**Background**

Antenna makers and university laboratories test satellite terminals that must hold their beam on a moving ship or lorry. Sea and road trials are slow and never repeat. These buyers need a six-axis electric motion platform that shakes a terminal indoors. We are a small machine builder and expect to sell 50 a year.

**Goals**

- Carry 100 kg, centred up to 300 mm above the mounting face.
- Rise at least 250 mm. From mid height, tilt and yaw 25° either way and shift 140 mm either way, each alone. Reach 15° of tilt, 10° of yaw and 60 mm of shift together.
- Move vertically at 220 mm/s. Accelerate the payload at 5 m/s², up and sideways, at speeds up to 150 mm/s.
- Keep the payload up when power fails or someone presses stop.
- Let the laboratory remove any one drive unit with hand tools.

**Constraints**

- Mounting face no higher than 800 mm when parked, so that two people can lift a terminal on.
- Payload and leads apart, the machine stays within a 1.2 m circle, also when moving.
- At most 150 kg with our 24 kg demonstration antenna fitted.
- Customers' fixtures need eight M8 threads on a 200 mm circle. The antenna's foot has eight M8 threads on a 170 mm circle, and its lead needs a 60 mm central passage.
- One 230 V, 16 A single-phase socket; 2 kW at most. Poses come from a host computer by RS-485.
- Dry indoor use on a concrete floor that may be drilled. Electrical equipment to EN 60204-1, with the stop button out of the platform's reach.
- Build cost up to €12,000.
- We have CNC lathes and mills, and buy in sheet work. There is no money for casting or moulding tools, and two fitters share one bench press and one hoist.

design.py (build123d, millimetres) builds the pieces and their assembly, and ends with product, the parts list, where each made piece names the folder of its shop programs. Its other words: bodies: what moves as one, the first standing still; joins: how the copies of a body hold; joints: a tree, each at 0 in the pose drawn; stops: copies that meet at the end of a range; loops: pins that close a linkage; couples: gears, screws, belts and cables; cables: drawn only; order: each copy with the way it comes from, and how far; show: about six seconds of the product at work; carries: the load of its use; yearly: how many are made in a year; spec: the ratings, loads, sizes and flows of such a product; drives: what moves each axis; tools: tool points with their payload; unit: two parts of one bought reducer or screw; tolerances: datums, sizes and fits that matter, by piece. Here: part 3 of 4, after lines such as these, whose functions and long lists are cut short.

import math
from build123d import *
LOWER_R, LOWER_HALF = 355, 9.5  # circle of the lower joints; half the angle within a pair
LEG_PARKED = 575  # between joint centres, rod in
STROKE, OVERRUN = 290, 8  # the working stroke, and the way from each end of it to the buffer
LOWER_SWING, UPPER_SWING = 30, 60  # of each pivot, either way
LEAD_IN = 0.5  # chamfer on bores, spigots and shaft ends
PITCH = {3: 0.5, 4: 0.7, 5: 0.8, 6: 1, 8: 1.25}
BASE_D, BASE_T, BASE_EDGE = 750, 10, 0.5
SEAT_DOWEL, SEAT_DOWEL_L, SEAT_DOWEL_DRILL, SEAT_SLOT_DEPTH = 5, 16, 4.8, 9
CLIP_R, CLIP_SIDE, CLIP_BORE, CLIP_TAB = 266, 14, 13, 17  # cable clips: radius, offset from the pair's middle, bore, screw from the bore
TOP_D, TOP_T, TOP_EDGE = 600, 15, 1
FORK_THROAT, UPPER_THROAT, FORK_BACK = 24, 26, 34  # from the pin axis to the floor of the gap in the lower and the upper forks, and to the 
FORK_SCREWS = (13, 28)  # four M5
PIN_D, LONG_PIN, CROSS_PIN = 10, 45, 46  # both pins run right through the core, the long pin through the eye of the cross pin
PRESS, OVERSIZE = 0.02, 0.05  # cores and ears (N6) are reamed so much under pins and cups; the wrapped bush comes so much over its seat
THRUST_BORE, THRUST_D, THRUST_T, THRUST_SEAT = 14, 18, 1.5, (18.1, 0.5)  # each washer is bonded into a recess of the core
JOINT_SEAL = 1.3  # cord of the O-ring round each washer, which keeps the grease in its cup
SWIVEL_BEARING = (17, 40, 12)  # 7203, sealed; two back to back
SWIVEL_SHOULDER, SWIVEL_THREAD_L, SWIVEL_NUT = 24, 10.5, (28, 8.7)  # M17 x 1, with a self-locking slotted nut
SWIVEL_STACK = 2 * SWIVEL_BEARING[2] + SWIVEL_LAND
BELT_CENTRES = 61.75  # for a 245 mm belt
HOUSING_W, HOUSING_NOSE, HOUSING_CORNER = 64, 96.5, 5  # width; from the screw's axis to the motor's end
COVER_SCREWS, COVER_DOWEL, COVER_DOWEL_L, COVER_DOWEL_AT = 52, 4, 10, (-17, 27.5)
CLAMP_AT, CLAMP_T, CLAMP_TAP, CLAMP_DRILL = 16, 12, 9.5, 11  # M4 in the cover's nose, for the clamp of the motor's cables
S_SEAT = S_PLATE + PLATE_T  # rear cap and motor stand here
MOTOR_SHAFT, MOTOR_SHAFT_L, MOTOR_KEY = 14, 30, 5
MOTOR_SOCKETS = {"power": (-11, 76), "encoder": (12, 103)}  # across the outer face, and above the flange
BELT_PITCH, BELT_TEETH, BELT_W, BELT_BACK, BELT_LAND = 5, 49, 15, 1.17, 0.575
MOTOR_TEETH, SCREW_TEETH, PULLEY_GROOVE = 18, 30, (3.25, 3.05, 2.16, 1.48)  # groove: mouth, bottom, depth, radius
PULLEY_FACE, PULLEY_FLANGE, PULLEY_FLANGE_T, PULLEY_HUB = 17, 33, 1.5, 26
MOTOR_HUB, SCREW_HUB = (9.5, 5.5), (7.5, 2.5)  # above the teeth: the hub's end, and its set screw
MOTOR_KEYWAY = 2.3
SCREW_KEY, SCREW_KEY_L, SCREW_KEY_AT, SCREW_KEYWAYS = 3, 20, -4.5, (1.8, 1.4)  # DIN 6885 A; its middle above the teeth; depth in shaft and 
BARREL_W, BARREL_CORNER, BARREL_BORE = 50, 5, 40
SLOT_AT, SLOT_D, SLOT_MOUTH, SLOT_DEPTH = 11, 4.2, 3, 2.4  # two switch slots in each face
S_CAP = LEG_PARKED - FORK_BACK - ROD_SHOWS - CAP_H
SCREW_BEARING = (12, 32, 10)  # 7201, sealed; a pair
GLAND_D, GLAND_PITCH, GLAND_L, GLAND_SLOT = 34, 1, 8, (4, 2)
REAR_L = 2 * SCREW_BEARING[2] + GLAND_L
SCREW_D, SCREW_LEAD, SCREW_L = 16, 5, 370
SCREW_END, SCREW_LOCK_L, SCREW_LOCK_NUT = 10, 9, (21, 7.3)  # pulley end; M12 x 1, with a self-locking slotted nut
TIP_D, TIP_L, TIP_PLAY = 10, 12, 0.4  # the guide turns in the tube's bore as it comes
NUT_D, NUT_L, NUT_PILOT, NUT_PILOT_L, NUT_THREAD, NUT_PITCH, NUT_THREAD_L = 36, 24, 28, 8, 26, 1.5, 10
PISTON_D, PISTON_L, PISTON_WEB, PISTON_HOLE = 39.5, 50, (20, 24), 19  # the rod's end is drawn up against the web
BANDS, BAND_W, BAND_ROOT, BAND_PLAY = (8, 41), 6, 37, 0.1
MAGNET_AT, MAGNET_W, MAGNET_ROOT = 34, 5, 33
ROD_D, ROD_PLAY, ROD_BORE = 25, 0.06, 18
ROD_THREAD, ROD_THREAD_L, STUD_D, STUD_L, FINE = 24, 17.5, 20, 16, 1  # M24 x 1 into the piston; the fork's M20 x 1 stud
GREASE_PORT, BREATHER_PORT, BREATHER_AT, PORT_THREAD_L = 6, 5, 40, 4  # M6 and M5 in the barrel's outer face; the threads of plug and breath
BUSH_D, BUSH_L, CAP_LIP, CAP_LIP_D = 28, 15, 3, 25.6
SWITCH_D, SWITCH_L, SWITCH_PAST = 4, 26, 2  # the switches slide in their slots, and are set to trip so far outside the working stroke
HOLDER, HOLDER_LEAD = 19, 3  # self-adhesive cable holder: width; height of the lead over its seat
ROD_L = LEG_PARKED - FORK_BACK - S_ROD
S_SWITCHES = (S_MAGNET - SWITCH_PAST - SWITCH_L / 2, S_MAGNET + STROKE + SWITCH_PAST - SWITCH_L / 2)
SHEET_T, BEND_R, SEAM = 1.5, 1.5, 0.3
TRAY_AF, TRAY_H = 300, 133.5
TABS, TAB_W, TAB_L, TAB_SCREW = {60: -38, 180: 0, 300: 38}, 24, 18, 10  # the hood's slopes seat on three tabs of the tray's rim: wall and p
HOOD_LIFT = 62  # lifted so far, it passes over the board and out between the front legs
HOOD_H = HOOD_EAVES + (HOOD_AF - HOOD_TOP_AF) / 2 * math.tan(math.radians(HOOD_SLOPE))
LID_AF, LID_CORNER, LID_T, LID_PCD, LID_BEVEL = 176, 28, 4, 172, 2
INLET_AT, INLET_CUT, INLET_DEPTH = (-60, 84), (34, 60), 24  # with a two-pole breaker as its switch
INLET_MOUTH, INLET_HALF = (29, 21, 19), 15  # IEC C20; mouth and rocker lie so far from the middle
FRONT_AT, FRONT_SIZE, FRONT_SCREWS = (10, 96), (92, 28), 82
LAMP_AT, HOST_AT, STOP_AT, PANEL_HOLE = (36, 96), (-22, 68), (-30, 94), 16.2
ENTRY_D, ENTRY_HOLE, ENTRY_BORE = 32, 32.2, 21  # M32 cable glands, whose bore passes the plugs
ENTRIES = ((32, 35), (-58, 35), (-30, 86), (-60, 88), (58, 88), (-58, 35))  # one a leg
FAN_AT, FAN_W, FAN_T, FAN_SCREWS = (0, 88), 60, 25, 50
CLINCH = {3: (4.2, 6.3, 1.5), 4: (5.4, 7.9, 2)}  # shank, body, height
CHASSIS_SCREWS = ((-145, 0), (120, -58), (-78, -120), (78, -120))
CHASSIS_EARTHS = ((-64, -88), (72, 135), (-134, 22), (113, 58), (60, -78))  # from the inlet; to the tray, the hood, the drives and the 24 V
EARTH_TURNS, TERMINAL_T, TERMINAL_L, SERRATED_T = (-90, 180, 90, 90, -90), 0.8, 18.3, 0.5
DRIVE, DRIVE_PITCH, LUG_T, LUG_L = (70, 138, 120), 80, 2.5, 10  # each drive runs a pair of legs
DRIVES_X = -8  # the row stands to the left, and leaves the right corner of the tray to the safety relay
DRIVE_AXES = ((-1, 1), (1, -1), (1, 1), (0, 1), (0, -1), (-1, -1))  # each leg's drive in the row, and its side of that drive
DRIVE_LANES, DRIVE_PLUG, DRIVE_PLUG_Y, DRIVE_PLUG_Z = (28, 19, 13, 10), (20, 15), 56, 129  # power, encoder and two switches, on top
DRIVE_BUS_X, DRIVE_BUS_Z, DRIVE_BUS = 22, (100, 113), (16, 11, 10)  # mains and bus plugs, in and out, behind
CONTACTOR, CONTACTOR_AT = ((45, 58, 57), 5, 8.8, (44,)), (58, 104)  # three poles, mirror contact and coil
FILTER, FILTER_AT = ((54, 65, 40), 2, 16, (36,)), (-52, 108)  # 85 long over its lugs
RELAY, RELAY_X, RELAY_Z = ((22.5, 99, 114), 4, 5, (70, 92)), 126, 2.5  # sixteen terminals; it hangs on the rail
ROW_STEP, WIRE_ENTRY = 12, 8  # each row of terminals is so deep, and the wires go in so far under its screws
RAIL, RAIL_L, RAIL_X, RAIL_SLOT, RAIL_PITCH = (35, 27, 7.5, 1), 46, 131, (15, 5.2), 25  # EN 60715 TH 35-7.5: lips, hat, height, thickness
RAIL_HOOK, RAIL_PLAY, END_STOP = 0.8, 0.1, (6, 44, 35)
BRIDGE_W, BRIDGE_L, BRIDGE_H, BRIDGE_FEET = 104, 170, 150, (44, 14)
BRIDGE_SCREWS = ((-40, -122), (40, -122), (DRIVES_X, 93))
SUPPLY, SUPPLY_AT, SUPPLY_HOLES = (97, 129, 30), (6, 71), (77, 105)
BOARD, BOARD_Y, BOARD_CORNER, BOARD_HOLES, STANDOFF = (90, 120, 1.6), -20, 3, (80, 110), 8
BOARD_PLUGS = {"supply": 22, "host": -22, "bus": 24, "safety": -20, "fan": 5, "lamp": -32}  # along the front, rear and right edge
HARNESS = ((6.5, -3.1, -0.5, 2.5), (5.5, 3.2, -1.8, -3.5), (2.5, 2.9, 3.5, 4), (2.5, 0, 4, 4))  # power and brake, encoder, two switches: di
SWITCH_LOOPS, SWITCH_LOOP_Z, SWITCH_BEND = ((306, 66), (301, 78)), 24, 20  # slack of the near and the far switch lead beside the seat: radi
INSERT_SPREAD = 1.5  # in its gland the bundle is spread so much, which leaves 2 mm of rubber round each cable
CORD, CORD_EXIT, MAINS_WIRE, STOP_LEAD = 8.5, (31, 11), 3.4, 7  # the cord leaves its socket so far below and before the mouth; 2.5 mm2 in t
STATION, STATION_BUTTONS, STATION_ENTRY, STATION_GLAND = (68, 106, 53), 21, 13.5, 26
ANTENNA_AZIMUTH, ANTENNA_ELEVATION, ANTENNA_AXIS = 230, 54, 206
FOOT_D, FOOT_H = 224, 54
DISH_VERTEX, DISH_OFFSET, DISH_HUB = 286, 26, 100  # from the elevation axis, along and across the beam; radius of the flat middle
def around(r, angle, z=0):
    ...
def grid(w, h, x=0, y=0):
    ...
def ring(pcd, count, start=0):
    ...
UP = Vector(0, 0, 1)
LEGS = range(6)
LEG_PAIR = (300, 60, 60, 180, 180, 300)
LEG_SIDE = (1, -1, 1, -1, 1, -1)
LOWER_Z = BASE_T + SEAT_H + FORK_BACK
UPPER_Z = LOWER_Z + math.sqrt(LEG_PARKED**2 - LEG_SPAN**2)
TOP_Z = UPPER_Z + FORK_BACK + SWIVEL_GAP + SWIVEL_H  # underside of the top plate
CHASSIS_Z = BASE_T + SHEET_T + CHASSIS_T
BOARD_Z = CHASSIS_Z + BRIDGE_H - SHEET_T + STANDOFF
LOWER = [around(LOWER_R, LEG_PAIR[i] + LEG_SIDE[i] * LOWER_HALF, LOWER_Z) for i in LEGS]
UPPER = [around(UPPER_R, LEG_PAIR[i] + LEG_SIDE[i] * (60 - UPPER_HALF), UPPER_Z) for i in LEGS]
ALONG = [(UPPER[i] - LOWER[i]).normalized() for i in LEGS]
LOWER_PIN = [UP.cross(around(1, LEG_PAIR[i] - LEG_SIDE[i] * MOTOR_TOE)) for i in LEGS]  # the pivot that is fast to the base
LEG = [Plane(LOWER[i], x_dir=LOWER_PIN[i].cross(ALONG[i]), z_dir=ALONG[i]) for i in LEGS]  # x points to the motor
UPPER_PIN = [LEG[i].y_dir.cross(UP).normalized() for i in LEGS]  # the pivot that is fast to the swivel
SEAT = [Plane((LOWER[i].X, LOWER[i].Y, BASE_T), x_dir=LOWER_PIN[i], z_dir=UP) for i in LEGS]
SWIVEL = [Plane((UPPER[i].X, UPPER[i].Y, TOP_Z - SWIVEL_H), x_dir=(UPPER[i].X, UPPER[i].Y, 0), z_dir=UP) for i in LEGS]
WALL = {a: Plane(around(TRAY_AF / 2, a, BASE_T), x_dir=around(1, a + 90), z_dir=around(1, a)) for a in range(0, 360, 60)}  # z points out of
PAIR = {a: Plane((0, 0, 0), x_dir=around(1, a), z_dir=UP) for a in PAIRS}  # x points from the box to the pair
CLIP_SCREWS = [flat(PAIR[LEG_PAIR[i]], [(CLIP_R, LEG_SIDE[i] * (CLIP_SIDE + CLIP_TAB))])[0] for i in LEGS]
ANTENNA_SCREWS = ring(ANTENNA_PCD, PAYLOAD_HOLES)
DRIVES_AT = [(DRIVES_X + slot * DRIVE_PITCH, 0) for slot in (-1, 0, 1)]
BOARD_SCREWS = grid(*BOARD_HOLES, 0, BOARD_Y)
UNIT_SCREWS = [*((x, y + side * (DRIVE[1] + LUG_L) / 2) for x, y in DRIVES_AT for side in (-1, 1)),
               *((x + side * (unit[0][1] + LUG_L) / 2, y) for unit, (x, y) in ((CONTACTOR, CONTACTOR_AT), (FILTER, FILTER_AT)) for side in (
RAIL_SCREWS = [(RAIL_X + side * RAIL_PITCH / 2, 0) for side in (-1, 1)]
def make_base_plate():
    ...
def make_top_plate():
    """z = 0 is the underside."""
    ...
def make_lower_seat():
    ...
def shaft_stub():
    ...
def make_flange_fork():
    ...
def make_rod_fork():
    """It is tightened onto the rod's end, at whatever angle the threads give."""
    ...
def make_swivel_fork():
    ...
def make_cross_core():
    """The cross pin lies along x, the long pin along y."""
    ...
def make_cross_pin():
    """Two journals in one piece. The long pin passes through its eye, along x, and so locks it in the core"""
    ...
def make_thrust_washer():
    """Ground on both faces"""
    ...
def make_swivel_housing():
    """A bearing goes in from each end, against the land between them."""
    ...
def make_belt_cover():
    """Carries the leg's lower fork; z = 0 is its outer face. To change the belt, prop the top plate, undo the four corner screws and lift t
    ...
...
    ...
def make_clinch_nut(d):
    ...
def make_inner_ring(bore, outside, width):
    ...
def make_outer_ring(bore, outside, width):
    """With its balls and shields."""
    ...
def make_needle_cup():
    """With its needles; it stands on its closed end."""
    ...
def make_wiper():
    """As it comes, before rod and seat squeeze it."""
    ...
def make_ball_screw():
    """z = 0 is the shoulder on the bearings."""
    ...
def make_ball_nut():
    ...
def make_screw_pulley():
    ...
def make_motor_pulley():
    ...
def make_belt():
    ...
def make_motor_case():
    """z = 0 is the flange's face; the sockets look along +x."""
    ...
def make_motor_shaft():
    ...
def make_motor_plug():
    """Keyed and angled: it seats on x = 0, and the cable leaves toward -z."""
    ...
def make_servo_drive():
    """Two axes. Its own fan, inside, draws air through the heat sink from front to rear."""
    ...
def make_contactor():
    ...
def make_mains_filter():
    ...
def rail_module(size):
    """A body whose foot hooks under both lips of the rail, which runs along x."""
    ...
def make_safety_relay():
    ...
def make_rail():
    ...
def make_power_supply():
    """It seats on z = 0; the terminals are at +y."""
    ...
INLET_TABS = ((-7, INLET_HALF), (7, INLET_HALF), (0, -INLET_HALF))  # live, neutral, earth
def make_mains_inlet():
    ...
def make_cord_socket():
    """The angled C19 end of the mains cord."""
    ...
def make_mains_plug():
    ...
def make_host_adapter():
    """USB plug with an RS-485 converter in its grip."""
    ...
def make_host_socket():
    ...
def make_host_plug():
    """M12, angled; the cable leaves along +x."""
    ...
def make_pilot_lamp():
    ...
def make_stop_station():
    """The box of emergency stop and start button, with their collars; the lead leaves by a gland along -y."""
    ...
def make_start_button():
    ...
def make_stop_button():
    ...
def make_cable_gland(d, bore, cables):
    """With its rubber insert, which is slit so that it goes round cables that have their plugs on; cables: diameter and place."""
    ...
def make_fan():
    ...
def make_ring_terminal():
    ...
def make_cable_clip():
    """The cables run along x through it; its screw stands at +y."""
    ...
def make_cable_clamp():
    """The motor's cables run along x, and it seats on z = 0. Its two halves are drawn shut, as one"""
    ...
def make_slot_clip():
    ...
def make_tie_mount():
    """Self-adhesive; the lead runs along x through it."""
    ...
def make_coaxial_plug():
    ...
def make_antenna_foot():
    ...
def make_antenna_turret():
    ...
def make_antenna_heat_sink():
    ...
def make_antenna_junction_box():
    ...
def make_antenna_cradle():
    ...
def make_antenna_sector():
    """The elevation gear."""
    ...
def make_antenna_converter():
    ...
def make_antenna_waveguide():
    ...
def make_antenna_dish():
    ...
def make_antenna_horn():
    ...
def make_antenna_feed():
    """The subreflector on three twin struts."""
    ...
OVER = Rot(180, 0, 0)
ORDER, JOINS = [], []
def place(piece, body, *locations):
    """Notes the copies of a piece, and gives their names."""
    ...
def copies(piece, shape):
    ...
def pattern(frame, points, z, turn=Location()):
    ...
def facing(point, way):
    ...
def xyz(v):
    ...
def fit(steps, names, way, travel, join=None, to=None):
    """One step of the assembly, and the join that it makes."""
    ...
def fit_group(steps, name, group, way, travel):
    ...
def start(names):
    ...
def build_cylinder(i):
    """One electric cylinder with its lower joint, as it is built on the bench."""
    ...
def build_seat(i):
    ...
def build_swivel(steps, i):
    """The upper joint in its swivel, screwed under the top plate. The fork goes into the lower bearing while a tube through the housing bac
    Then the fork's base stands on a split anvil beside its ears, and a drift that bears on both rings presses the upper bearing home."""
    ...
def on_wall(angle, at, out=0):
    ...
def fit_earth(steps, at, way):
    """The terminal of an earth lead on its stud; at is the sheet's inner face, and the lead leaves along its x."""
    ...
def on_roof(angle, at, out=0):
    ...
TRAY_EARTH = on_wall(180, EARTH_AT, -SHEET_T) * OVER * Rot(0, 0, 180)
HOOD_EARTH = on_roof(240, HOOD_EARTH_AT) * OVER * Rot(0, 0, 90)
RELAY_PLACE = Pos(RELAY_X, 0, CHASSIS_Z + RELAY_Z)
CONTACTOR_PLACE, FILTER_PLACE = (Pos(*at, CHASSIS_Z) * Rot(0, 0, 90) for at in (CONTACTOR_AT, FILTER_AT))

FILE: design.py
def build_tray():
    """All that is wired is fast to the tray, and is reached from above while the hood is off."""
    floor, deck, front = Pos(0, 0, CHASSIS_Z), Pos(0, 0, CHASSIS_Z + BRIDGE_H), around(1, 0)
    inside = lambda angle, at, deep=0: on_wall(angle, at, -SHEET_T - deep) * OVER
    past_tabs = lambda angle: [xyz(around(-20, angle)), xyz(UP * 140)]
    ends = [(FRONT_AT[0] + side * FRONT_SCREWS / 2, FRONT_AT[1]) for side in (-1, 1)]
    tray = place("Tray", "base", Pos(0, 0, BASE_T))
    group = start(tray)
    fit(group, place("Clinch nut M3", "base", *[inside(0, p) for p in ends]), -front, 5, "press", tray)
    fit(group, place("Earth stud", "base", TRAY_EARTH * Pos(0, 0, -SHEET_T)), -front, 15, "press", tray)
    for a, at in TABS.items():
        fit(group, place("Clinch nut M4", "base", on_roof(a, (at, HOOD_SCREW), -SHEET_T) * OVER), -roof(a).z_dir, 5, "press", tray)
    fit(group, place("Front plate", "base", on_wall(0, FRONT_AT)), front, 5)
    fit(group, place("Button screw M3x6", "base", *[on_wall(0, p, SHEET_T) for p in ends]), front, 10)
    fit_group(ORDER, "tray", group, UP, 10)
    fit(ORDER, place("Chassis plate", "base", Pos(0, 0, BASE_T + SHEET_T)), UP, 140)
    fit(ORDER, place("Cap screw M5x16", "base", *pattern(floor, CHASSIS_SCREWS, 0)), UP, 140)
    fit_earth(ORDER, TRAY_EARTH, front)
    rail, beside_relay, inward = place("Rail", "base", floor * Pos(RAIL_X, 0)), (RELAY[0][0] + END_STOP[0]) / 2, around(1, 270)
    fit(ORDER, rail, UP, 160)
    fit(ORDER, place("Button screw M4x6", "base", *pattern(floor, RAIL_SCREWS, RAIL[3])), UP, 10)
    # The relay and its end stops are slid onto the rail; for service the relay unclips upward.
    fit(ORDER, place("End stop", "base", RELAY_PLACE * Pos(beside_relay, 0)), inward, 45, "clamp", rail)
    fit(ORDER, place("Safety relay", "base", RELAY_PLACE), inward, 40)
    fit(ORDER, place("End stop", "base", RELAY_PLACE * Pos(-beside_relay, 0)), inward, 15, "clamp", rail)
    fit(ORDER, place("Contactor", "base", CONTACTOR_PLACE) + place("Mains filter", "base", FILTER_PLACE), UP, 160)
    ORDER.append({"put": place("Fan", "base", inside(180, FAN_AT)), "path": past_tabs(180)})
    corners = grid(FAN_SCREWS, FAN_SCREWS, *FAN_AT)
    for p in corners:
        nut = place("Nut M4", "base", inside(180, p, 4))
        ORDER.append({"put": nut, "path": [xyz(front * 2), xyz(WALL[180].x_dir * math.copysign(16, p[0] - FAN_AT[0])), xyz(UP * 90)]})
    fit(ORDER, place("Button screw M4x10", "base", *[on_wall(180, p) for p in corners]), -front, 15)
    for a, at in zip(LEG_PAIR, ENTRIES):
        fit(ORDER, place("Cable gland", "base", on_wall(a, at)), around(1, a), 12)
        ORDER.append({"put": place("Gland nut", "base", inside(a, at)), "path": past_tabs(a)})
    fit(ORDER, place("Servo drive", "base", *pattern(floor, DRIVES_AT, 0)), UP, 140)
    fit(ORDER, place("Cap screw M4x8", "base", *pattern(floor, UNIT_SCREWS, LUG_T)), UP, 140)
    fit(ORDER, place("Earth terminal", "base", *[floor * Pos(*at) * Rot(0, 0, turn) for at, turn in zip(CHASSIS_EARTHS, EARTH_TURNS)]), UP, 10)
    fit(ORDER, place("Serrated washer", "base", *pattern(floor, CHASSIS_EARTHS, TERMINAL_T)), UP, 10)
    fit(ORDER, place("Button screw M4x6", "base", *pattern(floor, CHASSIS_EARTHS, TERMINAL_T + SERRATED_T)), UP, 10)
    bridge = place("Bridge", "base", floor)
    group = start(bridge)
    fit(group, place("Standoff", "base", *pattern(deck, BOARD_SCREWS, -SHEET_T)), -UP, 12, "press", bridge)
    leg = floor * Plane.XZ.offset(BRIDGE_L / 2).location
    fit(group, place("Power supply", "base", leg * Pos(*SUPPLY_AT)), front, 20)
    fit(group, place("Washer M3", "base", *pattern(leg, grid(*SUPPLY_HOLES, *SUPPLY_AT), -SHEET_T, OVER)), -front, 10)
    fit(group, place("Button screw M3x5", "base", *pattern(leg, grid(*SUPPLY_HOLES, *SUPPLY_AT), -SHEET_T - 0.5, OVER)), -front, 10)
    fit(group, place("Controller board", "base", Pos(0, BOARD_Y, BOARD_Z)), UP, 10)
    fit(group, place("Button screw M3x6", "base", *pattern(Pos(0, 0, BOARD_Z), BOARD_SCREWS, BOARD[2])), UP, 10)
    fit_group(ORDER, "controller", group, UP, 160)
    fit(ORDER, place("Button screw M4x6", "base", *pattern(floor, BRIDGE_SCREWS, SHEET_T)), UP, 10)
    fit(ORDER, place("Mains inlet", "base", on_wall(0, INLET_AT)), front, 40, "snap", tray)
    for name, angle, at, out in (("Pilot lamp", 0, LAMP_AT, SHEET_T), ("Host socket", 0, HOST_AT, 0), ("Lead gland", 240, STOP_AT, 0)):
        fit(ORDER, place(name, "base", on_wall(angle, at, out)), around(1, angle), 35)
        fit(ORDER, place("Panel nut", "base", inside(angle, at)), -around(1, angle), 23)
    fit(ORDER, place("Host plug", "base", on_wall(0, HOST_AT)), front, 15)
    # The cord's socket is pushed in by hand and held by its contacts
    fit(ORDER, place("Cord socket", "base", on_wall(0, (INLET_AT[0], INLET_AT[1] - INLET_HALF), 3)), front, 22, "press", ["Mains inlet-1"])
    fit(ORDER, place("Cable clip", "base", *[PAIR[LEG_PAIR[i]].location * Pos(CLIP_R, LEG_SIDE[i] * CLIP_SIDE, BASE_T) * Rot(0, 0, 90 - 90 * LEG_SIDE[i]) for i in LEGS]), UP, 10)
    fit(ORDER, place("Button screw M5x10", "base", *pattern(Pos(0, 0, BASE_T), CLIP_SCREWS, 1.6)), UP, 15)


def build_hood():
    """It goes on last, between the legs, and centres itself on the tray's tabs. Unscrewed, only its slack earth lead ties it to the tray."""
    hood, top, slope = place("Hood", "base", Pos(0, 0, BASE_T)), Pos(0, 0, BASE_T + HOOD_H), roof(240).z_dir
    group = start(hood)
    fit(group, place("Clinch nut M4", "base", *pattern(top, ring(LID_PCD, 6), -SHEET_T, OVER)), -UP, 5, "press", hood)
    fit(group, place("Earth stud", "base", HOOD_EARTH * Pos(0, 0, -SHEET_T)), slope, 15, "press", hood)
    fit_earth(group, HOOD_EARTH, -slope)
    fit(group, place("Lid", "base", top), UP, 10)
    fit(group, place("Nylon washer", "base", *pattern(top, ring(LID_PCD, 6), LID_T)), UP, 5)
    fit(group, place("Button screw M4x10", "base", *pattern(top, ring(LID_PCD, 6), LID_T + 0.8)), UP, 15)
    ORDER.extend([{"group": "hood", "steps": group}, {"put": ["@hood"], "path": [xyz(UP * HOOD_LIFT), xyz(around(600, 0))]}])
    for a, at in TABS.items():
        fit(ORDER, place("Button screw M4x6", "base", on_roof(a, (at, HOOD_SCREW), SHEET_T)), roof(a).z_dir, 15)


def build_antenna():
    foot = Pos(0, 0, TOP_Z + TOP_T)
    turret = foot * Rot(0, 0, ANTENNA_AZIMUTH)
    beam = turret * Pos(0, 0, ANTENNA_AXIS) * Rot(0, 90 - ANTENNA_ELEVATION, 0)
    dish = beam * Pos(DISH_OFFSET, 0, 0)
    parts = {"foot": [foot], "turret": [turret], "heat sink": [turret * Pos(138, -74, 132)], "junction box": [turret * Pos(-116, 92, 128), turret * Pos(-56, 142, 196)],
             "cradle": [beam], "sector": [beam], "converter": [beam * Pos(-103, 80, 100)], "waveguide": [dish * Rot(0, 0, -17) * Pos(150, 0, 246)], "dish": [dish], "horn": [dish], "feed": [dish]}
    fit(ORDER, [name for part, spots in parts.items() for name in place(f"Antenna {part}", "platform", *spots)], UP, 30)
    fit(ORDER, place("Cap screw M8x30", "platform", *pattern(Pos(0, 0, TOP_Z), ANTENNA_SCREWS, 0, OVER)), -UP, 35)


# Cord, host cable and the stop station's lead are 3 m long, so that stop and start stand out of the platform's reach; they are drawn short
MAINS_PLUG_AT, HOST_ADAPTER_AT, STATION_AT = Vector(130, 420, 18), Vector(355, 245, 0), Vector(-85, 600, 0)  # on the floor behind the base
LEAD_PLUG_AT, TIE_AT = Vector(315, 315, 5.5), Vector(72, -147, TOP_Z)  # of the antenna's lead


def build_platform():
    ORDER.extend(start(place("Base plate", "base", Location())))
    build_tray()
    for i in LEGS:
        build_seat(i)
    # The top plate lies face down on the bench while it gets its joints and legs; each fork, which turns in its swivel, is screwed into its rod between two spanners.
    steps = start(place("Top plate", "platform", Pos(0, 0, TOP_Z)))
    for i, rod_fork in enumerate([build_swivel(steps, i) for i in LEGS]):
        group, ram = build_cylinder(i)
        fit_group(steps, f"leg {i + 1}", group, -ALONG[i], 20)
        JOINS.append([rod_fork[0], ram[0], "glue"])
    # It is turned over and hangs from a hoist, over the base on trestles; each leg in turn is screwed to its seat from below.
    fit_group(ORDER, "top", steps, UP, 40)
    for i in LEGS:
        fit(ORDER, place("Cap screw M5x25", "base", *pattern(SEAT[i].location, grid(*FORK_SCREWS), 0, OVER)), -UP, 40)
    build_hood()
    build_antenna()
    fit(ORDER, place("Tie mount", "platform", Plane(TIE_AT, x_dir=(TIE_AT.X, TIE_AT.Y, 0), z_dir=UP).location), -UP, 10, "glue", ["Top plate-1"])
    plugs = (("Mains plug", facing(MAINS_PLUG_AT, (0, 1, 0))), ("Host adapter", Pos(HOST_ADAPTER_AT) * Rot(0, 0, 60)), ("Coaxial plug", facing(LEAD_PLUG_AT, around(1, 135))))
    fit(ORDER, [place(name, "base", at)[0] for name, at in plugs], UP, 20)
    buttons = [place(name, "base", Pos(STATION_AT) * Pos(0, side * STATION_BUTTONS, STATION[2]))[0] for name, side in (("Stop button", 1), ("Start button", -1))]
    fit(ORDER, place("Stop station", "base", Pos(STATION_AT)) + buttons, UP, 20)


build_platform()

# ================================================================ cables
BEND = 3.7  # bend radius, in cable diameters
LEAD_LOOP = [(80, -172, 520), (40, -174, 450), (12, -176, 385), (50, -172, 335), (88, -165, 385), (132, -150, 320), (160, -120, 160)]  # of the antenna's lead
X, Y = Vector(1, 0, 0), Vector(0, 1, 0)


def rounded(corners, radius):
    """Points and directions along straight runs whose corners are rounded."""
    corners = [Vector(c) for c in corners]
    ways = [(b - a).normalized() for a, b in zip(corners, corners[1:])]
    points = [(corners[0], ways[0])]
    for corner, before, after in zip(corners[1:], ways, ways[1:]):
        tangent = radius * math.tan(math.radians(before.get_angle(after) / 2))
        middle = [(corner + (after - before).normalized() * (math.hypot(radius, tangent) - radius), (before + after).normalized())] if before.get_angle(after) > 40 else []
        points += [(corner - before * tangent, before), *middle, (corner + after * tangent, after)]
    return points + [(corners[-1], ways[-1])]


def beside(points, offset, spread):
    """The way of one cable in a bundle, which is spread over its first straight."""
    moved = [(points[0][0] + offset * spread, points[0][1])]
    for k, ((_, before), (at, way)) in enumerate(zip(points, points[1:])):
        if before.get_angle(way) > 0.1:
            offset = offset.rotate(Axis((0, 0, 0), before.cross(way)), before.get_angle(way))
        moved.append((at + offset * (1 if k else spread), way))
    return moved


def cable(d, colour, *runs):
    return {"d": d, "finish": f"{colour} rubber", "through": [[body, [round(c, 2) for c in at], xyz(way)] for body, points in runs for at, way in points]}


def wire(d, colour, *corners):
    return cable(d, colour, ("base", rounded(corners, BEND * d)))


def harness(i, k):
    """From the leg's drive through its gland and clip, and in a slack loop onto the cylinder."""
    d, across, up, high = HARNESS[k]
    side, wall, (gland_at, gland_z) = LEG_SIDE[i], WALL[LEG_PAIR[i]], ENTRIES[i]
    pair = lambda r, u, z: PAIR[LEG_PAIR[i]].from_local_coords((r, u, z))
    leg = lambda *p: LEG[i].from_local_coords(p)
    lane, way, over = DRIVES_X + DRIVE_AXES[i][0] * DRIVE_PITCH + DRIVE_AXES[i][1] * DRIVE_LANES[k], 1 if LEG_PAIR[i] == 180 else -1, CHASSIS_Z + DRIVE_PLUG_Z + high
    entry = lambda out: wall.from_local_coords((gland_at + across * INSERT_SPREAD, gland_z + up * INSERT_SPREAD, out))
    drop, plug = entry(up * INSERT_SPREAD - 28), DRIVE_PLUG_Y + way * DRIVE_PLUG[0] / 2
    above = over + 3 * max(k - 1, 0)  # the switches' leads cross over the others
    inside = rounded([(lane, plug, over), (lane, plug + way * max(14, abs(drop.Y - plug) - 100), above), (drop.X, drop.Y, above), drop, entry(0)], BEND * d)
    wall_r, clip_u, clip_z = TRAY_AF / 2, side * CLIP_SIDE, BASE_T + CLIP_BORE / 2 + 2
    bundle = rounded([pair(wall_r + 10, gland_at, BASE_T + gland_z), pair(wall_r + 55, gland_at, BASE_T + gland_z), pair(CLIP_R - 25, clip_u, clip_z), pair(CLIP_R + 8, clip_u, clip_z)], 27)
    outside = beside(bundle, wall.x_dir * across + UP * up, INSERT_SPREAD)
    if k < 2:
        y, z = list(MOTOR_SOCKETS.values())[k]
        x = HOUSING_NOSE + CLAMP_T / 2
        return cable(d, "black", ("base", inside[:-1] + outside + [(pair(LOWER_R + 16, clip_u + across, clip_z + up), wall.z_dir)]), (f"cylinder {i + 1}", rounded([leg(x, y, FORK_BACK), leg(x, y, S_SEAT + z - 15)], 0)))
    y, slot, clear, end = SLOT_AT * (1 if k == 2 else -1), SLOT_DEPTH - BARREL_W / 2, -HOUSING_W / 2 - HOLDER_LEAD, S_SWITCHES[k - 2]
    r, u = SWITCH_LOOPS[side * y > 0]
    loop = rounded([outside[-1][0], pair(r, clip_u + across, SWITCH_LOOP_Z), pair(r, side * u, SWITCH_LOOP_Z), pair(r, side * u, LOWER_Z)], SWITCH_BEND)
    return cable(d, "black", ("base", inside[:-1] + outside + loop[1:-1]), (f"cylinder {i + 1}", rounded([leg(clear, y, FORK_BACK), leg(clear, y, S_SEAT + 10), leg(slot, y, S_SEAT + 40), leg(slot, y, end)], 16)))


def terminal(unit, at, pole, end, row=0, out=0):
    """Where a wire goes into the switchgear, or a point so far before it."""
    (_, length, _), poles, pitch, rows = unit
    return (at * Pos((pole - (poles - 1) / 2) * pitch, end * (length / 2 - row * ROW_STEP + out), rows[row] - WIRE_ENTRY)).position


def box_wiring():
    contactor, relay, mains_filter = (lambda *p, unit=unit, **more: terminal(*unit, *p, **more) for unit in ((CONTACTOR, CONTACTOR_PLACE), (RELAY, RELAY_PLACE), (FILTER, FILTER_PLACE)))
    supply = lambda n, z=CHASSIS_Z + SUPPLY_AT[1] + SUPPLY[1] / 2 - 8: (SUPPLY_AT[0] + (n - 3) * 9.5, -BRIDGE_L / 2 - 18, z)
    deck, ahead, behind, back = BOARD_Z + BOARD[2] + 3, BOARD_Y + 2 - BOARD[1] / 2, BOARD_Y - 2 + BOARD[1] / 2, DRIVE[1] / 2 + DRIVE_BUS[1]
    plug = lambda name, y: (BOARD_PLUGS[name], y, deck)
    panel = lambda angle, at, deep: WALL[angle].from_local_coords((*at, -deep))
    tabs = [panel(0, (INLET_AT[0] + x, INLET_AT[1] + y), INLET_DEPTH + 8) for x, y in INLET_TABS]
    (mains_z, bus_z), end = (CHASSIS_Z + z for z in DRIVE_BUS_Z), DRIVES_AT[-1][0] + DRIVE_BUS_X  # the plugs at the right end of the row
    wires = []
    for n, colour in enumerate(("brown", "blue")):  # live and neutral: inlet, filter, contactor, drives, and the branch to the 24 V supply
        tab, line, load, feed = tabs[n], mains_filter(n, 1, out=13), contactor(n + 2, -1, out=13), (end - 1 - 4 * n, mains_z - 3 + 3 * n)
        wires += [wire(MAINS_WIRE, colour, tab, tab + Y * 14, (7 * n - 66, -98, 162), (7 * n - 68, 70, 162), (line.X + 8, line.Y - 4, 148), line + UP * 70, line, mains_filter(n, 1)),
                  wire(MAINS_WIRE, colour, mains_filter(n, -1), mains_filter(n, -1, out=10), contactor(n + 2, 1, out=10), contactor(n + 2, 1)),
                  wire(MAINS_WIRE, colour, contactor(n + 2, -1), load, load + UP * 22, (feed[0], load.Y, feed[1]), (feed[0], back, feed[1])),
                  wire(2.2, colour, tab - Y * 4 + UP * 3.2, (tab.X, tab.Y - 4, 162 - 5 * n), supply(1 - n, 162 - 5 * n), supply(1 - n))]
    reach, flank, row = DRIVE_BUS_X + DRIVE_BUS[0] / 2, back - DRIVE_BUS[1] / 2, [x for x, _ in DRIVES_AT]
    wires += [wire(d, "grey", (a + reach, flank, z), (b - reach, flank, z)) for a, b in zip(row, row[1:]) for d, z in ((9, mains_z), (7, bus_z))]  # jumpers from drive to drive
    wires += [wire(2.2, colour, supply(n), supply(n, deck), (BOARD_PLUGS["supply"] + 5 * n - 27.5, ahead, deck)) for n, colour in ((5, "red"), (6, "black"))]
    lamp, host = panel(0, LAMP_AT, 24 - SHEET_T), panel(0, HOST_AT, 19)
    tray, hood, slope = ((at * Pos(TERMINAL_L + more, 0, 2.5)).position for at, more in ((TRAY_EARTH, 0), (HOOD_EARTH, 0), (HOOD_EARTH, 10)))
    lug = lambda n, out=0, up=0: (Pos(*CHASSIS_EARTHS[n], CHASSIS_Z + 2.5 + up) * Rot(0, 0, EARTH_TURNS[n]) * Pos(TERMINAL_L + out, 0)).position
    onto = lambda n: (lug(n, 13, 28), lug(n, 13), lug(n))
    inputs, outputs = relay(0, -1, 1, 27), relay(2, 1, 0, 16)
    return wires + [
        wire(4.5, "grey", plug("bus", behind), plug("bus", 84), (end, 100, 163), (end, 100, bus_z), (end, back, bus_z)),
        wire(5, "grey", plug("safety", behind), plug("safety", 58), (20, 58, 168), (80, 58, 168), (inputs.X, 50, 151), (inputs.X, inputs.Y, 148), inputs, relay(0, -1, 1)),
        wire(4, "red", relay(2, 1), outputs, (117, 79, 137), (80, 89, 137), (row[0] - 8, 91, bus_z), (row[0] - DRIVE_BUS_X + 2, back, bus_z)),
        stop_lead(relay(0, 1, 1)),
        wire(3, "grey", relay(0, 1), relay(0, 1, out=18), contactor(0, -1, out=22), contactor(0, -1)),
        wire(2.5, "red", panel(180, (FAN_AT[0], FAN_AT[1] + FAN_W / 2), 24), panel(180, (FAN_AT[0], FAN_AT[1] + FAN_W / 2 + 12), 24), plug("fan", 94), plug("fan", behind)),
        wire(2.5, "grey", lamp, lamp + Y * 9.6, (46, lamp.Y + 9.6, 160), (58, -92, deck), (58, BOARD_Y + BOARD_PLUGS["lamp"], deck), (BOARD[0] / 2 - 2, BOARD_Y + BOARD_PLUGS["lamp"], deck)),
        wire(3.4, "blue", host, host + Y * 13, (-33, host.Y + 13, 164), plug("host", -98), plug("host", ahead)),
        wire(MAINS_WIRE, "green", tabs[2] - Y * 4 - UP * 3.2, tabs[2] - Y * 4 - UP * 22, lug(0, 15, 28), lug(0, 15), lug(0)),
        wire(MAINS_WIRE, "green", tray, tray + X * 14, lug(1, 13), lug(1)),
        wire(MAINS_WIRE, "green", hood, slope, (slope.X, slope.Y, 62), (-152, 12, 62), (-154, 10, 128), (-129, 22, 128), (-129, 22, lug(2, up=28).Z), *onto(2)),
        wire(MAINS_WIRE, "green", (end + 5, back, mains_z), (end + 5, back + 17, mains_z), (end + 7, back + 17, 85), *onto(3)),
        wire(2.2, "green", lug(4), lug(4, 12), lug(4, 12, 136), supply(2, 156), supply(2))]


def stop_lead(relay):
    """From the safety relay, behind the drives, through its gland, and behind the base to the stop station."""
    gland, out, lying = WALL[240].from_local_coords(STOP_AT), WALL[240].z_dir, BASE_T + STOP_LEAD / 2 + 0.1
    entry, inside = STATION_AT - Y * (STATION[1] / 2 + STATION_GLAND) + UP * STATION_ENTRY, gland - out * 22
    return wire(STOP_LEAD, "black", relay, (relay.X, inside.Y, relay.Z), inside, gland + out * 56, (-170, 195, lying), (-150, 330, lying), entry - Y * 40, entry)


def outside_leads():
    """The mains cord and the blue host cable, round the right of the box."""
    cord, host = WALL[0].from_local_coords((INLET_AT[0], INLET_AT[1] - INLET_HALF - CORD_EXIT[0], 3 + CORD_EXIT[1])), WALL[0].from_local_coords((HOST_AT[0] + 22, HOST_AT[1], 22))
    lying, adapter = BASE_T + CORD / 2 + 0.1, HOST_ADAPTER_AT + UP * 5
    return [wire(CORD, "black", cord, (cord.X, cord.Y, lying), (-30, -215, lying), (50, -212, lying), (108, -174, lying), (200, -15, lying), (190, 150, lying), (MAINS_PLUG_AT.X, 290, lying), MAINS_PLUG_AT - Y * 40, MAINS_PLUG_AT),
            wire(5.5, "blue", host, host + X * 24, (90, -170, 76), (165, -105, 78), (215, -20, 66), (260, 60, lying + 8), (290, 130, lying), adapter - around(60, 150) + UP * 9, adapter - around(16, 150), adapter)]


def antenna_lead():
    """Down through the foot and the top plate, through the tie mount, and loose over the base."""
    held, lying, plug = TIE_AT - UP * HOLDER_LEAD, BASE_T + 1.6, LEAD_PLUG_AT
    way = (held - UP * held.Z).normalized()
    above = rounded([UP * (TOP_Z + TOP_T + FOOT_H), UP * (TOP_Z - 9), held - way * 40 - UP * 6, held - way * 20, held + way * 28, held + way * 28 - UP * 50], 12)
    return cable(3, "grey", ("platform", above), ("base", rounded([*LEAD_LOOP, (235, -30, lying), (215, 170, lying), plug - around(62, 135) + UP * (lying - plug.Z), plug - around(20, 135), plug], 22)))


CABLES = [*(harness(i, k) for i in LEGS for k in range(len(HARNESS))), *box_wiring(), *outside_leads(), antenna_lead()]


def pose(heave, surge=0, sway=0, roll=0, pitch=0, yaw=0):
    """The six strokes that shift the platform from parked, and turn it about the middle of its upper joints."""
    move = Pos(surge, sway, UPPER_Z + heave) * Rot(0, 0, yaw) * Rot(0, pitch, 0) * Rot(roll, 0, 0) * Pos(0, 0, -UPPER_Z)
    return {f"leg {i + 1}": round(((move * Pos(UPPER[i])).position - LOWER[i]).length - LEG_PARKED, 1) for i in LEGS}


def leg_joints(i):
    n, motor = i + 1, LEG[i].from_local_coords((BELT_CENTRES, 0, S_SEAT))
    across = UPPER_PIN[i].cross(LEG[i].y_dir)  # square to both pins of the upper cross
    across *= math.copysign(1, across.Z)

    def hinge(name, on, moves, at, axis, swing=None, turns=UP, onto=UP):
        """It swings either way from where the one direction is turned onto the other."""
        middle = round(math.degrees(math.atan2(turns.cross(onto).dot(axis), turns.dot(onto))))
        return {"name": f"{name} {n}", "type": "hinge", "on": on, "moves": moves, "at": xyz(at), "axis": xyz(axis), **({"range": [middle - swing, middle + swing]} if swing else {})}

    return [hinge("lower pivot a", "base", f"lower cross {n}", LOWER[i], LOWER_PIN[i], LOWER_SWING),
            hinge("lower pivot b", f"lower cross {n}", f"cylinder {n}", LOWER[i], LEG[i].x_dir, LOWER_SWING),
            {"name": f"leg {n}", "type": "slide", "on": f"cylinder {n}", "moves": f"rod {n}", "at": xyz(LEG[i].from_local_coords((0, 0, S_CAP))), "axis": xyz(ALONG[i]), "range": [-OVERRUN, STROKE + OVERRUN],
             "after": {f"leg {k + 1}": STROKE / 2 for k in LEGS if k != i}},
            hinge("screw", f"cylinder {n}", f"screw {n}", LEG[i].from_local_coords((0, 0, S_SEAT + SCREW_BEARING[2])), ALONG[i]),
            hinge("motor", f"cylinder {n}", f"rotor {n}", motor, ALONG[i]),
            hinge("upper pivot a", f"rod {n}", f"upper cross {n}", UPPER[i], LEG[i].y_dir, UPPER_SWING, across, ALONG[i]),
            hinge("upper pivot b", f"upper cross {n}", f"swivel {n}", UPPER[i], UPPER_PIN[i], UPPER_SWING, UP, across)]


def swivel_axis(i, bearing=0.5):
    return {"at": xyz(SWIVEL[i].from_local_coords((0, 0, SWIVEL_BEARING[2] / 2 + bearing * (SWIVEL_STACK - SWIVEL_BEARING[2])))), "axis": [0, 0, 1]}


if __name__ == "__main__":
    assembly = Compound(children=[
        *copies("Base plate", make_base_plate()),  # Base plate
        *copies("Top plate", make_top_plate()),  # Top plate
        *copies("Lower seat", make_lower_seat()),  # Lower seat
        *copies("Flange fork", make_flange_fork()),  # Flange fork
        *copies("Rod fork", make_rod_fork()),  # Rod fork
        *copies("Swivel fork", make_swivel_fork()),  # Swivel fork
        *copies("Cross core", make_cross_core()),  # Cross core
        *copies("Cross pin", make_cross_pin()),  # Cross pin
        *copies("Thrust washer", make_thrust_washer()),  # Thrust washer
        *copies("Swivel housing", make_swivel_housing()),  # Swivel housing
        *copies("Belt cover", make_belt_cover()),  # Belt cover
        *copies("Motor plate", make_motor_plate()),  # Motor plate
        *copies("Barrel", make_barrel()),  # Barrel
        *copies("Rear cap", make_rear_cap()),  # Rear cap
        *copies("Bearing gland", make_bearing_gland()),  # Bearing gland
        *copies("Buffer", make_buffer()),  # Buffer
        *copies("Piston", make_piston()),  # Piston
        *copies("Piston key", make_piston_key()),  # Piston key
        *copies("Tip guide", make_tip_guide()),  # Tip guide
        *copies("Rod", make_rod()),  # Rod
        *copies("Front cap", make_front_cap()),  # Front cap
        *copies("Tray", make_tray()),  # Tray
        *copies("Hood", make_hood()),  # Hood
        *copies("Lid", make_lid()),  # Lid
        *copies("Front plate", make_front_plate()),  # Front plate
        *copies("Chassis plate", make_chassis_plate()),  # Chassis plate
        *copies("Bridge", make_bridge()),  # Bridge
        *copies("Controller board", make_controller_board()),  # Controller board
        *copies("Motor case", make_motor_case()),  # Motor case
        *copies("Motor shaft", make_motor_shaft()),  # Motor shaft
        *copies("Motor plug", make_motor_plug()),  # Motor plug
        *copies("Ball screw", make_ball_screw()),  # Ball screw
        *copies("Ball nut", make_ball_nut()),  # Ball nut
        *copies("Screw pulley", make_screw_pulley()),  # Screw pulley
        *copies("Motor pulley", make_motor_pulley()),  # Motor pulley
        *copies("Belt", make_belt()),  # Belt
        *copies("Wiper", make_wiper()),  # Wiper
        *copies("Needle cup", make_needle_cup()),  # Needle cup
        *copies("Servo drive", make_servo_drive()),  # Servo drive
        *copies("Power supply", make_power_supply()),  # Power supply
        *copies("Fan", make_fan()),  # Fan
        *copies("Mains inlet", make_mains_inlet()),  # Mains inlet
        *copies("Cord socket", make_cord_socket()),  # Cord socket
        *copies("Mains plug", make_mains_plug()),  # Mains plug
        *copies("Host socket", make_host_socket()),  # Host socket
        *copies("Host plug", make_host_plug()),  # Host plug
        *copies("Host adapter", make_host_adapter()),  # Host adapter
        *copies("Pilot lamp", make_pilot_lamp()),  # Pilot lamp
        *copies("Start button", make_start_button()),  # Start button
        *copies("Stop button", make_stop_button()),  # Stop button
        *copies("Stop station", make_stop_station()),  # Stop station
        *copies("Cable gland", make_cable_gland(ENTRY_D, ENTRY_BORE, [(d, (x * INSERT_SPREAD, y * INSERT_SPREAD)) for d, x, y, _ in HARNESS])),  # Cable gland
        *copies("Lead gland", make_cable_gland(16, 10, [(STOP_LEAD, (0, 0))])),  # Lead gland
        *copies("Cable clamp", make_cable_clamp()),  # Cable clamp
        *copies("Slot clip", make_slot_clip()),  # Slot clip
        *copies("Breather", make_breather()),  # Breather
        *copies("Grease plug", make_grease_plug()),  # Grease plug
        *copies("Joint seal", make_o_ring(THRUST_D, JOINT_SEAL)),  # Joint seal
        *copies("Pulley key", make_key(SCREW_KEY, SCREW_KEY_L, SCREW_KEY)),  # Pulley key
        *copies("Cable clip", make_cable_clip()),  # Cable clip
        *copies("Tie mount", make_tie_mount()),  # Tie mount
        *copies("Coaxial plug", make_coaxial_plug()),  # Coaxial plug
        *copies("Screw bearing outer ring", make_outer_ring(*SCREW_BEARING)),  # Screw bearing outer ring
        *copies("Screw bearing inner ring", make_inner_ring(*SCREW_BEARING)),  # Screw bearing inner ring
        *copies("Swivel bearing outer ring", make_outer_ring(*SWIVEL_BEARING)),  # Swivel bearing outer ring
        *copies("Swivel bearing inner ring", make_inner_ring(*SWIVEL_BEARING)),  # Swivel bearing inner ring
        *copies("Guide band", make_split_ring(BAND_ROOT, BARREL_BORE - BAND_PLAY, BAND_W)),  # Guide band
        *copies("Magnet ring", make_split_ring(MAGNET_ROOT, PISTON_D - 0.5, MAGNET_W)),  # Magnet ring
        *copies("Rod bush", make_ring(ROD_D, BUSH_D + OVERSIZE, BUSH_L)),  # Rod bush
        *copies("Limit switch", make_pin(SWITCH_D, SWITCH_L)),  # Limit switch
        *copies("Long pin", make_pin(PIN_D, LONG_PIN)),  # Long pin
        *copies("Contactor", make_contactor()),  # Contactor
        *copies("Safety relay", make_safety_relay()),  # Safety relay
        *copies("Mains filter", make_mains_filter()),  # Mains filter
        *copies("Rail", make_rail()),  # Rail
        *copies("End stop", rail_module(END_STOP)),  # End stop
        *copies("Panel nut", make_nut(16, 19, 2.8)),  # Panel nut
        *copies("Gland nut", make_nut(ENTRY_D, 41, 7)),  # Gland nut
        *copies("Earth terminal", make_ring_terminal()),  # Earth terminal
        *copies("Cap screw M4x8", make_cap_screw(4, 8)),  # Cap screw M4x8
        *copies("Cap screw M5x12", make_cap_screw(5, 12)),  # Cap screw M5x12
        *copies("Cap screw M5x16", make_cap_screw(5, 16)),  # Cap screw M5x16
        *copies("Cap screw M5x20", make_cap_screw(5, 20)),  # Cap screw M5x20
        *copies("Cap screw M5x25", make_cap_screw(5, 25)),  # Cap screw M5x25
        *copies("Cap screw M5x30", make_cap_screw(5, 30)),  # Cap screw M5x30
        *copies("Cap screw M5x35", make_cap_screw(5, 35)),  # Cap screw M5x35
        *copies("Cap screw M6x12", make_cap_screw(6, 12)),  # Cap screw M6x12
        *copies("Cap screw M6x20", make_cap_screw(6, 20)),  # Cap screw M6x20
        *copies("Cap screw M6x30", make_cap_screw(6, 30)),  # Cap screw M6x30
        *copies("Cap screw M8x30", make_cap_screw(8, 30)),  # Cap screw M8x30
        *copies("Button screw M3x5", make_button_screw(3, 5)),  # Button screw M3x5
        *copies("Button screw M3x6", make_button_screw(3, 6)),  # Button screw M3x6
        *copies("Button screw M4x6", make_button_screw(4, 6)),  # Button screw M4x6
        *copies("Button screw M4x10", make_button_screw(4, 10)),  # Button screw M4x10
        *copies("Button screw M4x20", make_button_screw(4, 20)),  # Button screw M4x20
        *copies("Button screw M5x10", make_button_screw(5, 10)),  # Button screw M5x10
        *copies("Set screw M4x4", make_set_screw(4, 4)),  # Set screw M4x4
        *copies("Set screw M4x5", make_set_screw(4, 5)),  # Set screw M4x5
        *copies("Set screw M4x6", make_set_screw(4, 6)),  # Set screw M4x6
        *copies("Screw lock nut", make_shaft_nut(SCREW_BEARING[0], *SCREW_LOCK_NUT)),  # Screw lock nut
        *copies("Swivel nut", make_shaft_nut(SWIVEL_BEARING[0], *SWIVEL_NUT)),  # Swivel nut
        *copies("Lock nut M5", make_nylon_nut(5, 8, 4.7, 6.2)),  # Lock nut M5
        *copies("Nut M4", make_nut(4, 7, 3.2)),  # Nut M4
        *copies("Washer M3", make_ring(3.2, 7, 0.5)),  # Washer M3
        *copies("Nylon washer", make_ring(4.3, 9, 0.8)),  # Nylon washer
        *copies("Serrated washer", make_ring(4.3, 8, SERRATED_T)),  # Serrated washer
        *copies("Washer M6", make_ring(6.4, 12, 1.6)),  # Washer M6
        *copies("Dowel 4x10", make_pin(COVER_DOWEL, COVER_DOWEL_L)),  # Dowel 4x10
        *copies("Dowel 5x16", make_pin(SEAT_DOWEL, SEAT_DOWEL_L)),  # Dowel 5x16
        *copies("Clinch nut M3", make_clinch_nut(3)),  # Clinch nut M3
        *copies("Clinch nut M4", make_clinch_nut(4)),  # Clinch nut M4
        *copies("Standoff", make_ring(3, CLINCH[3][0], STANDOFF)),  # Standoff
        *copies("Earth stud", make_pin(4, 12)),  # Earth stud
        *copies("Antenna foot", make_antenna_foot()),  # Antenna foot
        *copies("Antenna turret", make_antenna_turret()),  # Antenna turret
        *copies("Antenna heat sink", make_antenna_heat_sink()),  # Antenna heat sink
        *copies("Antenna junction box", make_antenna_junction_box()),  # Antenna junction box
        *copies("Antenna cradle", make_antenna_cradle()),  # Antenna cradle
        *copies("Antenna sector", make_antenna_sector()),  # Antenna sector
        *copies("Antenna converter", make_antenna_converter()),  # Antenna converter
        *copies("Antenna waveguide", make_antenna_waveguide()),  # Antenna waveguide
        *copies("Antenna dish", make_antenna_dish()),  # Antenna dish
        *copies("Antenna horn", make_antenna_horn()),  # Antenna horn
        *copies("Antenna feed", make_antenna_feed()),  # Antenna feed
    ])


def thread(male, d, pitch, start_at, end_at):
    return {"male": male, "d": d, "pitch": pitch, "from": list(start_at), "to": list(end_at)}


def axial(male, d, pitch, z0, z1):
    return thread(male, d, pitch, (0, 0, z0), (0, 0, z1))


def made(name, material, finish, *threads):
    return {name: {"folder": name.lower().replace(" ", "_"), "material": material, "finish": finish, **({"threads": list(threads)} if threads else {})}}


def bought(name, material, finish, grams, *threads, **words):
    return {"bought": name, "material": material, "finish": finish, "grams": grams, **({"threads": list(threads)} if threads else {}), **words}


BLACK, DARK = "black anodised", "#2b2c2e paint"
MOTOR = "AC servo motor 60 mm frame, 230 V 400 W 2.8 A, 1.27 N m at 3000 rpm, 3.8 N m peak, 6000 rpm at most, with 24 V spring brake of 1.5 N m and multi-turn absolute encoder"
BALL_SCREW = "ball screw and nut 16 x 5, thread 370 long, ends to drawing, flangeless nut with open M26 x 1.5 nose, 7.6 kN, 12 kN static"
ANGULAR = "sealed angular contact ball bearing 7201, 12 x 32 x 10"
SEALED = "sealed angular contact ball bearing 7203, 17 x 40 x 12"
STOP = "portable control station with cable gland: emergency stop, 40 mm latching head, 2 NC, and start button, 1 NO, 24 V 3 A"
ANTENNA = "satellite antenna 0.75 m on its pedestal, the example payload"
NEWTONS_PER_NM = SCREW_TEETH / MOTOR_TEETH * 2 * math.pi * 0.9 / (SCREW_LEAD / 1000)
PULLEY_SCREW = lambda r, hub: thread(False, 4, PITCH[4], (r, 0, hub[1]), (PULLEY_HUB / 2, 0, hub[1]))
SHAFT_TIP = -FORK_BACK - shaft_stub()[0][1]
LEVEL = STROKE / 2 + 5  # heave of the working pose

product = {
    "name": "Six-axis electric motion platform",
    "yearly": 50,
    "pieces": {
        **made("Base plate", "mild steel S235", "#4d4d4b paint"),
        **made("Top plate", "aluminium 6061-T6", "#c9c9c0 paint"),
        **made("Lower seat", "steel C45", "blackened steel"),
        # Forks and cores are cut from bar that comes quenched and tempered to 900 MPa.
        **made("Flange fork", "alloy steel 42CrMo4", "nickel"),
        **made("Rod fork", "alloy steel 42CrMo4", "nickel", axial(True, STUD_D, FINE, -FORK_BACK - STUD_L, -FORK_BACK - 2 * FINE)),
        **made("Swivel fork", "alloy steel 42CrMo4", "nickel", axial(True, SWIVEL_BEARING[0], FINE, SHAFT_TIP, SHAFT_TIP + SWIVEL_THREAD_L - 1.5)),
        **made("Cross core", "alloy steel 42CrMo4", "nickel"),
        **made("Cross pin", "bearing steel 100Cr6", "bright steel"),
        **made("Thrust washer", "phosphor bronze", "bronze"),
        **made("Swivel housing", "aluminium 6061-T6", BLACK),
        **made("Belt cover", "aluminium 6061-T6", BLACK),
        **made("Motor plate", "aluminium 6061-T6", BLACK),
        **made("Barrel", "aluminium 6063-T6", "anodised aluminium"),
        **made("Rear cap", "aluminium 7075-T6", BLACK, axial(False, GLAND_D, GLAND_PITCH, REAR_L - GLAND_L + 1.5, REAR_L)),
        **made("Bearing gland", "steel C45", "blackened steel", axial(True, GLAND_D, GLAND_PITCH, 0, GLAND_L)),
        **made("Buffer", "rubber NBR", "black rubber"),
        **made("Piston", "aluminium 6061-T6", "aluminium", axial(False, NUT_THREAD, NUT_PITCH, NUT_PILOT_L + LEAD_IN, PISTON_WEB[0] - 2 * NUT_PITCH), axial(False, ROD_THREAD, FINE, PISTON_WEB[1] + 2 * FINE, ROD_SOCKET)),
        **made("Piston key", "acetal (POM)", "white plastic"),
        **made("Tip guide", "acetal (POM)", "white plastic"),
        **made("Rod", "steel C45", "chrome", axial(True, ROD_THREAD, FINE, 0, ROD_THREAD_L - 2 * FINE), axial(False, STUD_D, FINE, ROD_L - STUD_L - 2 * FINE, ROD_L)),
        **made("Front cap", "aluminium 6061-T6", BLACK),
        **made("Tray", "steel DC01", DARK),
        **made("Hood", "steel DC01", DARK),
        **made("Lid", "PC V0", "#66686a plastic"),
        **made("Front plate", "aluminium 5052-H32", "white paint"),
        **made("Chassis plate", "aluminium 6061-T6", "aluminium"),
        **made("Bridge", "galvanised steel DX51D", "zinc steel"),
        **made("Controller board", "FR4", "green"),
        "Motor case": bought(MOTOR, "aluminium", "black paint", 1380),
        "Motor shaft": bought(MOTOR, "steel", "bright steel", 350),
        "Motor plug": bought(MOTOR, "PA6", "light grey plastic", 10),
        "Ball screw": bought(BALL_SCREW, "bearing steel", "bright steel", 575, axial(True, SCREW_D, SCREW_LEAD, 0, SCREW_L), axial(True, SCREW_BEARING[0], FINE, -2 * SCREW_BEARING[2] - SCREW_LOCK_L, 1 - 2 * SCREW_BEARING[2]), axial(False, 6, PITCH[6], SCREW_L + TIP_L - 13, SCREW_L + TIP_L)),

        "Ball nut": bought(BALL_SCREW, "bearing steel", "grey steel", 195, axial(False, SCREW_D, SCREW_LEAD, 0, NUT_L + NUT_PILOT_L + NUT_THREAD_L), axial(True, NUT_THREAD, NUT_PITCH, NUT_L + NUT_PILOT_L, NUT_L + NUT_PILOT_L + NUT_THREAD_L)),
        "Screw bearing outer ring": bought(ANGULAR, "bearing steel", "bright steel", 26),
        "Screw bearing inner ring": bought(ANGULAR, "bearing steel", "bright steel", 11),
        "Swivel bearing outer ring": bought(SEALED, "bearing steel", "bright steel", 45),
        "Swivel bearing inner ring": bought(SEALED, "bearing steel", "bright steel", 20),
        "Screw pulley": bought(f"timing pulley HTD 5M-15, {SCREW_TEETH} teeth, no flanges, hub 26, bore 10, keyway and set screw", "aluminium 6061", "aluminium", 75, PULLEY_SCREW(SCREW_END / 2 + SCREW_KEYWAYS[1], SCREW_HUB)),
        "Motor pulley": bought(f"timing pulley HTD 5M-15, {MOTOR_TEETH} teeth, hub 26, bore 14, keyway and set screw", "steel C45", "blackened steel", 82, PULLEY_SCREW(MOTOR_SHAFT / 2 + MOTOR_KEYWAY, MOTOR_HUB)),
        "Pulley key": bought("parallel key DIN6885 A 3 x 3 x 20, steel C45", "steel C45", "bright steel", 1.4),
        "Breather": bought("flat breather M5 with a sintered bronze disc", "brass", "brass", 1.7, axial(True, BREATHER_PORT, PITCH[BREATHER_PORT], -PORT_THREAD_L, 0)),
        "Grease plug": bought("flat-head blanking plug M6 x 4, hexagon socket 3", "brass", "nickel", 2.3, axial(True, GREASE_PORT, PITCH[GREASE_PORT], -PORT_THREAD_L, 0)),
        "Joint seal": {"bought": f"ORING {THRUST_D}x{JOINT_SEAL}"},
        "Belt": bought(f"timing belt round-tooth 5 mm, 15 wide, endless, {BELT_TEETH * BELT_PITCH} long, {BELT_TEETH} teeth", "rubber", "black rubber", 12, flexible=True),
        "Guide band": bought("split PTFE guide band 40 x 37 x 6", "PTFE", "brown plastic", 2.3, flexible=True),
        "Magnet ring": bought("split rubber magnet ring 39 x 33 x 5", "rubber", "black rubber", 6),
        "Rod bush": bought("wrapped composite bush 25 x 28 x 15", "mild steel strip with sintered bronze and PTFE lining", "bronze", 14),
        "Wiper": bought("rod wiper 25 x 33 x 5, press-in", "polyurethane rubber", "black rubber", 4),
        "Limit switch": bought("magnetic cylinder switch for a 4 mm round slot, 24 V, with clamp screw", "PA6", "dark grey plastic", 0.8),
        "Needle cup": bought("closed needle bearing BK1010, 10 x 14 x 10", "case-hardened sheet steel", "bright steel", 4.3),
        "Long pin": bought("hardened dowel pin 10 h6 x 45, steel, 60 HRC", "hardened steel", "bright steel", 27.5),
        "Servo drive": bought("two-axis AC servo drive 230 V 2 x 400 W, 2.8 A, 8.5 A peak, CANopen, with fan, inrush limiter, two-channel safe torque off, fault contact, brake outputs and braking resistor", "PC", "dark grey plastic", 1400),
        "Contactor": bought("mini contactor 45 x 58 x 57, 3 poles 20 A 400 V, coil 24 V DC with suppressor, mirror contact", "PA6", "grey plastic", 225),
        "Safety relay": bought("two-channel safety relay module 22.5 x 99 x 114 for a 35 mm rail, 24 V DC, monitored start and feedback loop, forcibly guided contacts 6 A, 2 at once and 2 delayed", "PA6", "yellow plastic", 235),
        "Mains filter": bought("mains filter 85 x 54 x 40, 250 V 16 A, earthed by its lugs", "PA6", "grey plastic", 200),
        "Rail": bought("top-hat rail EN 60715 TH 35-7.5, slotted, cut 46 long", "galvanised steel", "zinc steel", 15),
        "End stop": bought("clip-on end stop for a 35 mm rail, 6 wide", "PA6", "grey plastic", 4),
        "Power supply": bought("switching power supply, 230 V to 24 V 4.5 A, 108 W, slotted case 129 x 97 x 30", "aluminium", "aluminium", 340, *[thread(False, 3, PITCH[3], (x, y, 0), (x, y, 3.5)) for x, y in grid(*SUPPLY_HOLES)]),
        "Fan": bought("cooling fan 60 x 25, 24 V 2 W, 38 m3/h", "PBT-GF30", "black plastic", 64),
        "Mains inlet": bought("mains inlet C20 with two-pole switch and thermal circuit breaker, 250 V 16 A, snap-in", "PA6", "black plastic", 55),
        "Cord socket": bought("angled C19 socket of the mains cord, 3 x 1.5 mm2, 250 V 16 A", "PVC", "black plastic", 48),
        "Mains plug": bought("earthed mains plug CEE 7/7, 250 V 16 A", "PVC", "black plastic", 45),
        "Host socket": bought("circular connector M12 A, 5 pins, panel, front mount, 60 V, 4 A", "brass", "nickel", 21, axial(True, 16, 1.5, -15, 0), axial(False, 12, 1, -5, 4)),
        "Host plug": bought("circular cable plug M12 A, 5 pins, angled, moulded on", "PA6", "black plastic", 22, axial(True, 12, 1, -4, 4)),
        "Host adapter": bought("USB to RS-485 adapter plug, 5 V", "PVC", "blue plastic", 15),
        "Pilot lamp": bought("panel indicator lamp 16 mm, LED, 24 V DC, smoked lens", "stainless steel 304", "dark grey", 22, axial(True, 16, 1.5, -24, 0)),
        "Start button": bought(STOP, "PA6", "green plastic", 3),
        "Stop station": bought(STOP, "ABS", "yellow plastic", 210),
        "Stop button": bought(STOP, "PA6", "red plastic", 14),
        "Lead gland": bought("cable gland M16 x 1.5, nylon", "PA6", "black plastic", 8, axial(True, 16, 1.5, -9, 0)),
        "Panel nut": bought("hex lock nut M16x1.5, 19 across flats, 2.8 high", "brass", "nickel", 2.6, axial(False, 16, 1.5, 0, 2.8)),
        "Cable gland": bought("cable gland M32 x 1.5 with slit four-hole insert, nylon", "PA6", "black plastic", 34, axial(True, ENTRY_D, 1.5, -9, 0)),
        "Gland nut": bought("hex lock nut M32x1.5, 41 across flats, 7 high", "PA6", "black plastic", 5.5, axial(False, ENTRY_D, 1.5, 0, 7)),
        "Cable clip": bought("cable P-clip 13 mm, black nylon, long tab, M5", "PA6", "black plastic", 1.7),
        "Cable clamp": bought("twin cable clamp for 6.5 and 5.5 mm, one M4 screw", "PA6", "black plastic", 4.5),
        "Slot clip": bought("cover strip for a 3 mm slot, cut 12 long", "TPE", "light grey plastic", 0.05),
        "Tie mount": bought("self-adhesive cable holder 19 x 19 for a 3 mm lead", "PA6", "white plastic", 0.7),
        "Coaxial plug": bought("F plug of the antenna's coaxial lead, 18 V", "brass", "nickel", 7),
        "Earth terminal": bought("earth ring terminal M4, bare crimp barrel, 2.5 mm2", "copper", "tin", 0.8),
        **{f"Cap screw {size}": {"bought": f"ISO4762 {size}"} for size in ("M4x8", "M5x12", "M5x16", "M5x20", "M5x25", "M5x30", "M5x35", "M6x12", "M6x20", "M6x30", "M8x30")},
        **{f"Button screw {size}": {"bought": f"ISO7380 {size}"} for size in ("M3x5", "M3x6", "M4x6", "M4x10", "M4x20", "M5x10")},
        **{f"Set screw {size}": {"bought": f"ISO4026 {size}"} for size in ("M4x4", "M4x5", "M4x6")},
        "Screw lock nut": bought("self-locking slotted shaft nut GUK M12 x 1", "steel", "zinc steel", 11, axial(False, SCREW_BEARING[0], FINE, 0, SCREW_LOCK_NUT[1])),
        "Swivel nut": bought("self-locking slotted shaft nut GUK M17 x 1", "steel", "zinc steel", 22, axial(False, SWIVEL_BEARING[0], FINE, 0, SWIVEL_NUT[1])),
        "Lock nut M5": {"bought": "ISO7040 M5"},
        "Nut M4": {"bought": "ISO4032 M4"},
        "Washer M3": {"bought": "ISO7089 M3"},
        "Nylon washer": {"bought": "NYLON M4"},
        "Serrated washer": bought("serrated lock washer DIN6798 A 4.3", "spring steel", "zinc steel", 0.1),
        "Washer M6": {"bought": "ISO7089 M6"},
        "Dowel 4x10": {"bought": "ISO2338 4x10"},
        "Dowel 5x16": {"bought": "ISO2338 5x16"},
        "Clinch nut M3": {"bought": "CLINCH M3"},
        "Clinch nut M4": {"bought": "CLINCH M4"},
        "Standoff": {"bought": "STANDOFF M3x8"},
        "Earth stud": {"bought": "STUD M4x12"},
        "Antenna foot": bought(ANTENNA, "aluminium", "#aab6cc paint", 2500, *[thread(False, 8, PITCH[8], (x, y, 0), (x, y, 18)) for x, y in ANTENNA_SCREWS]),
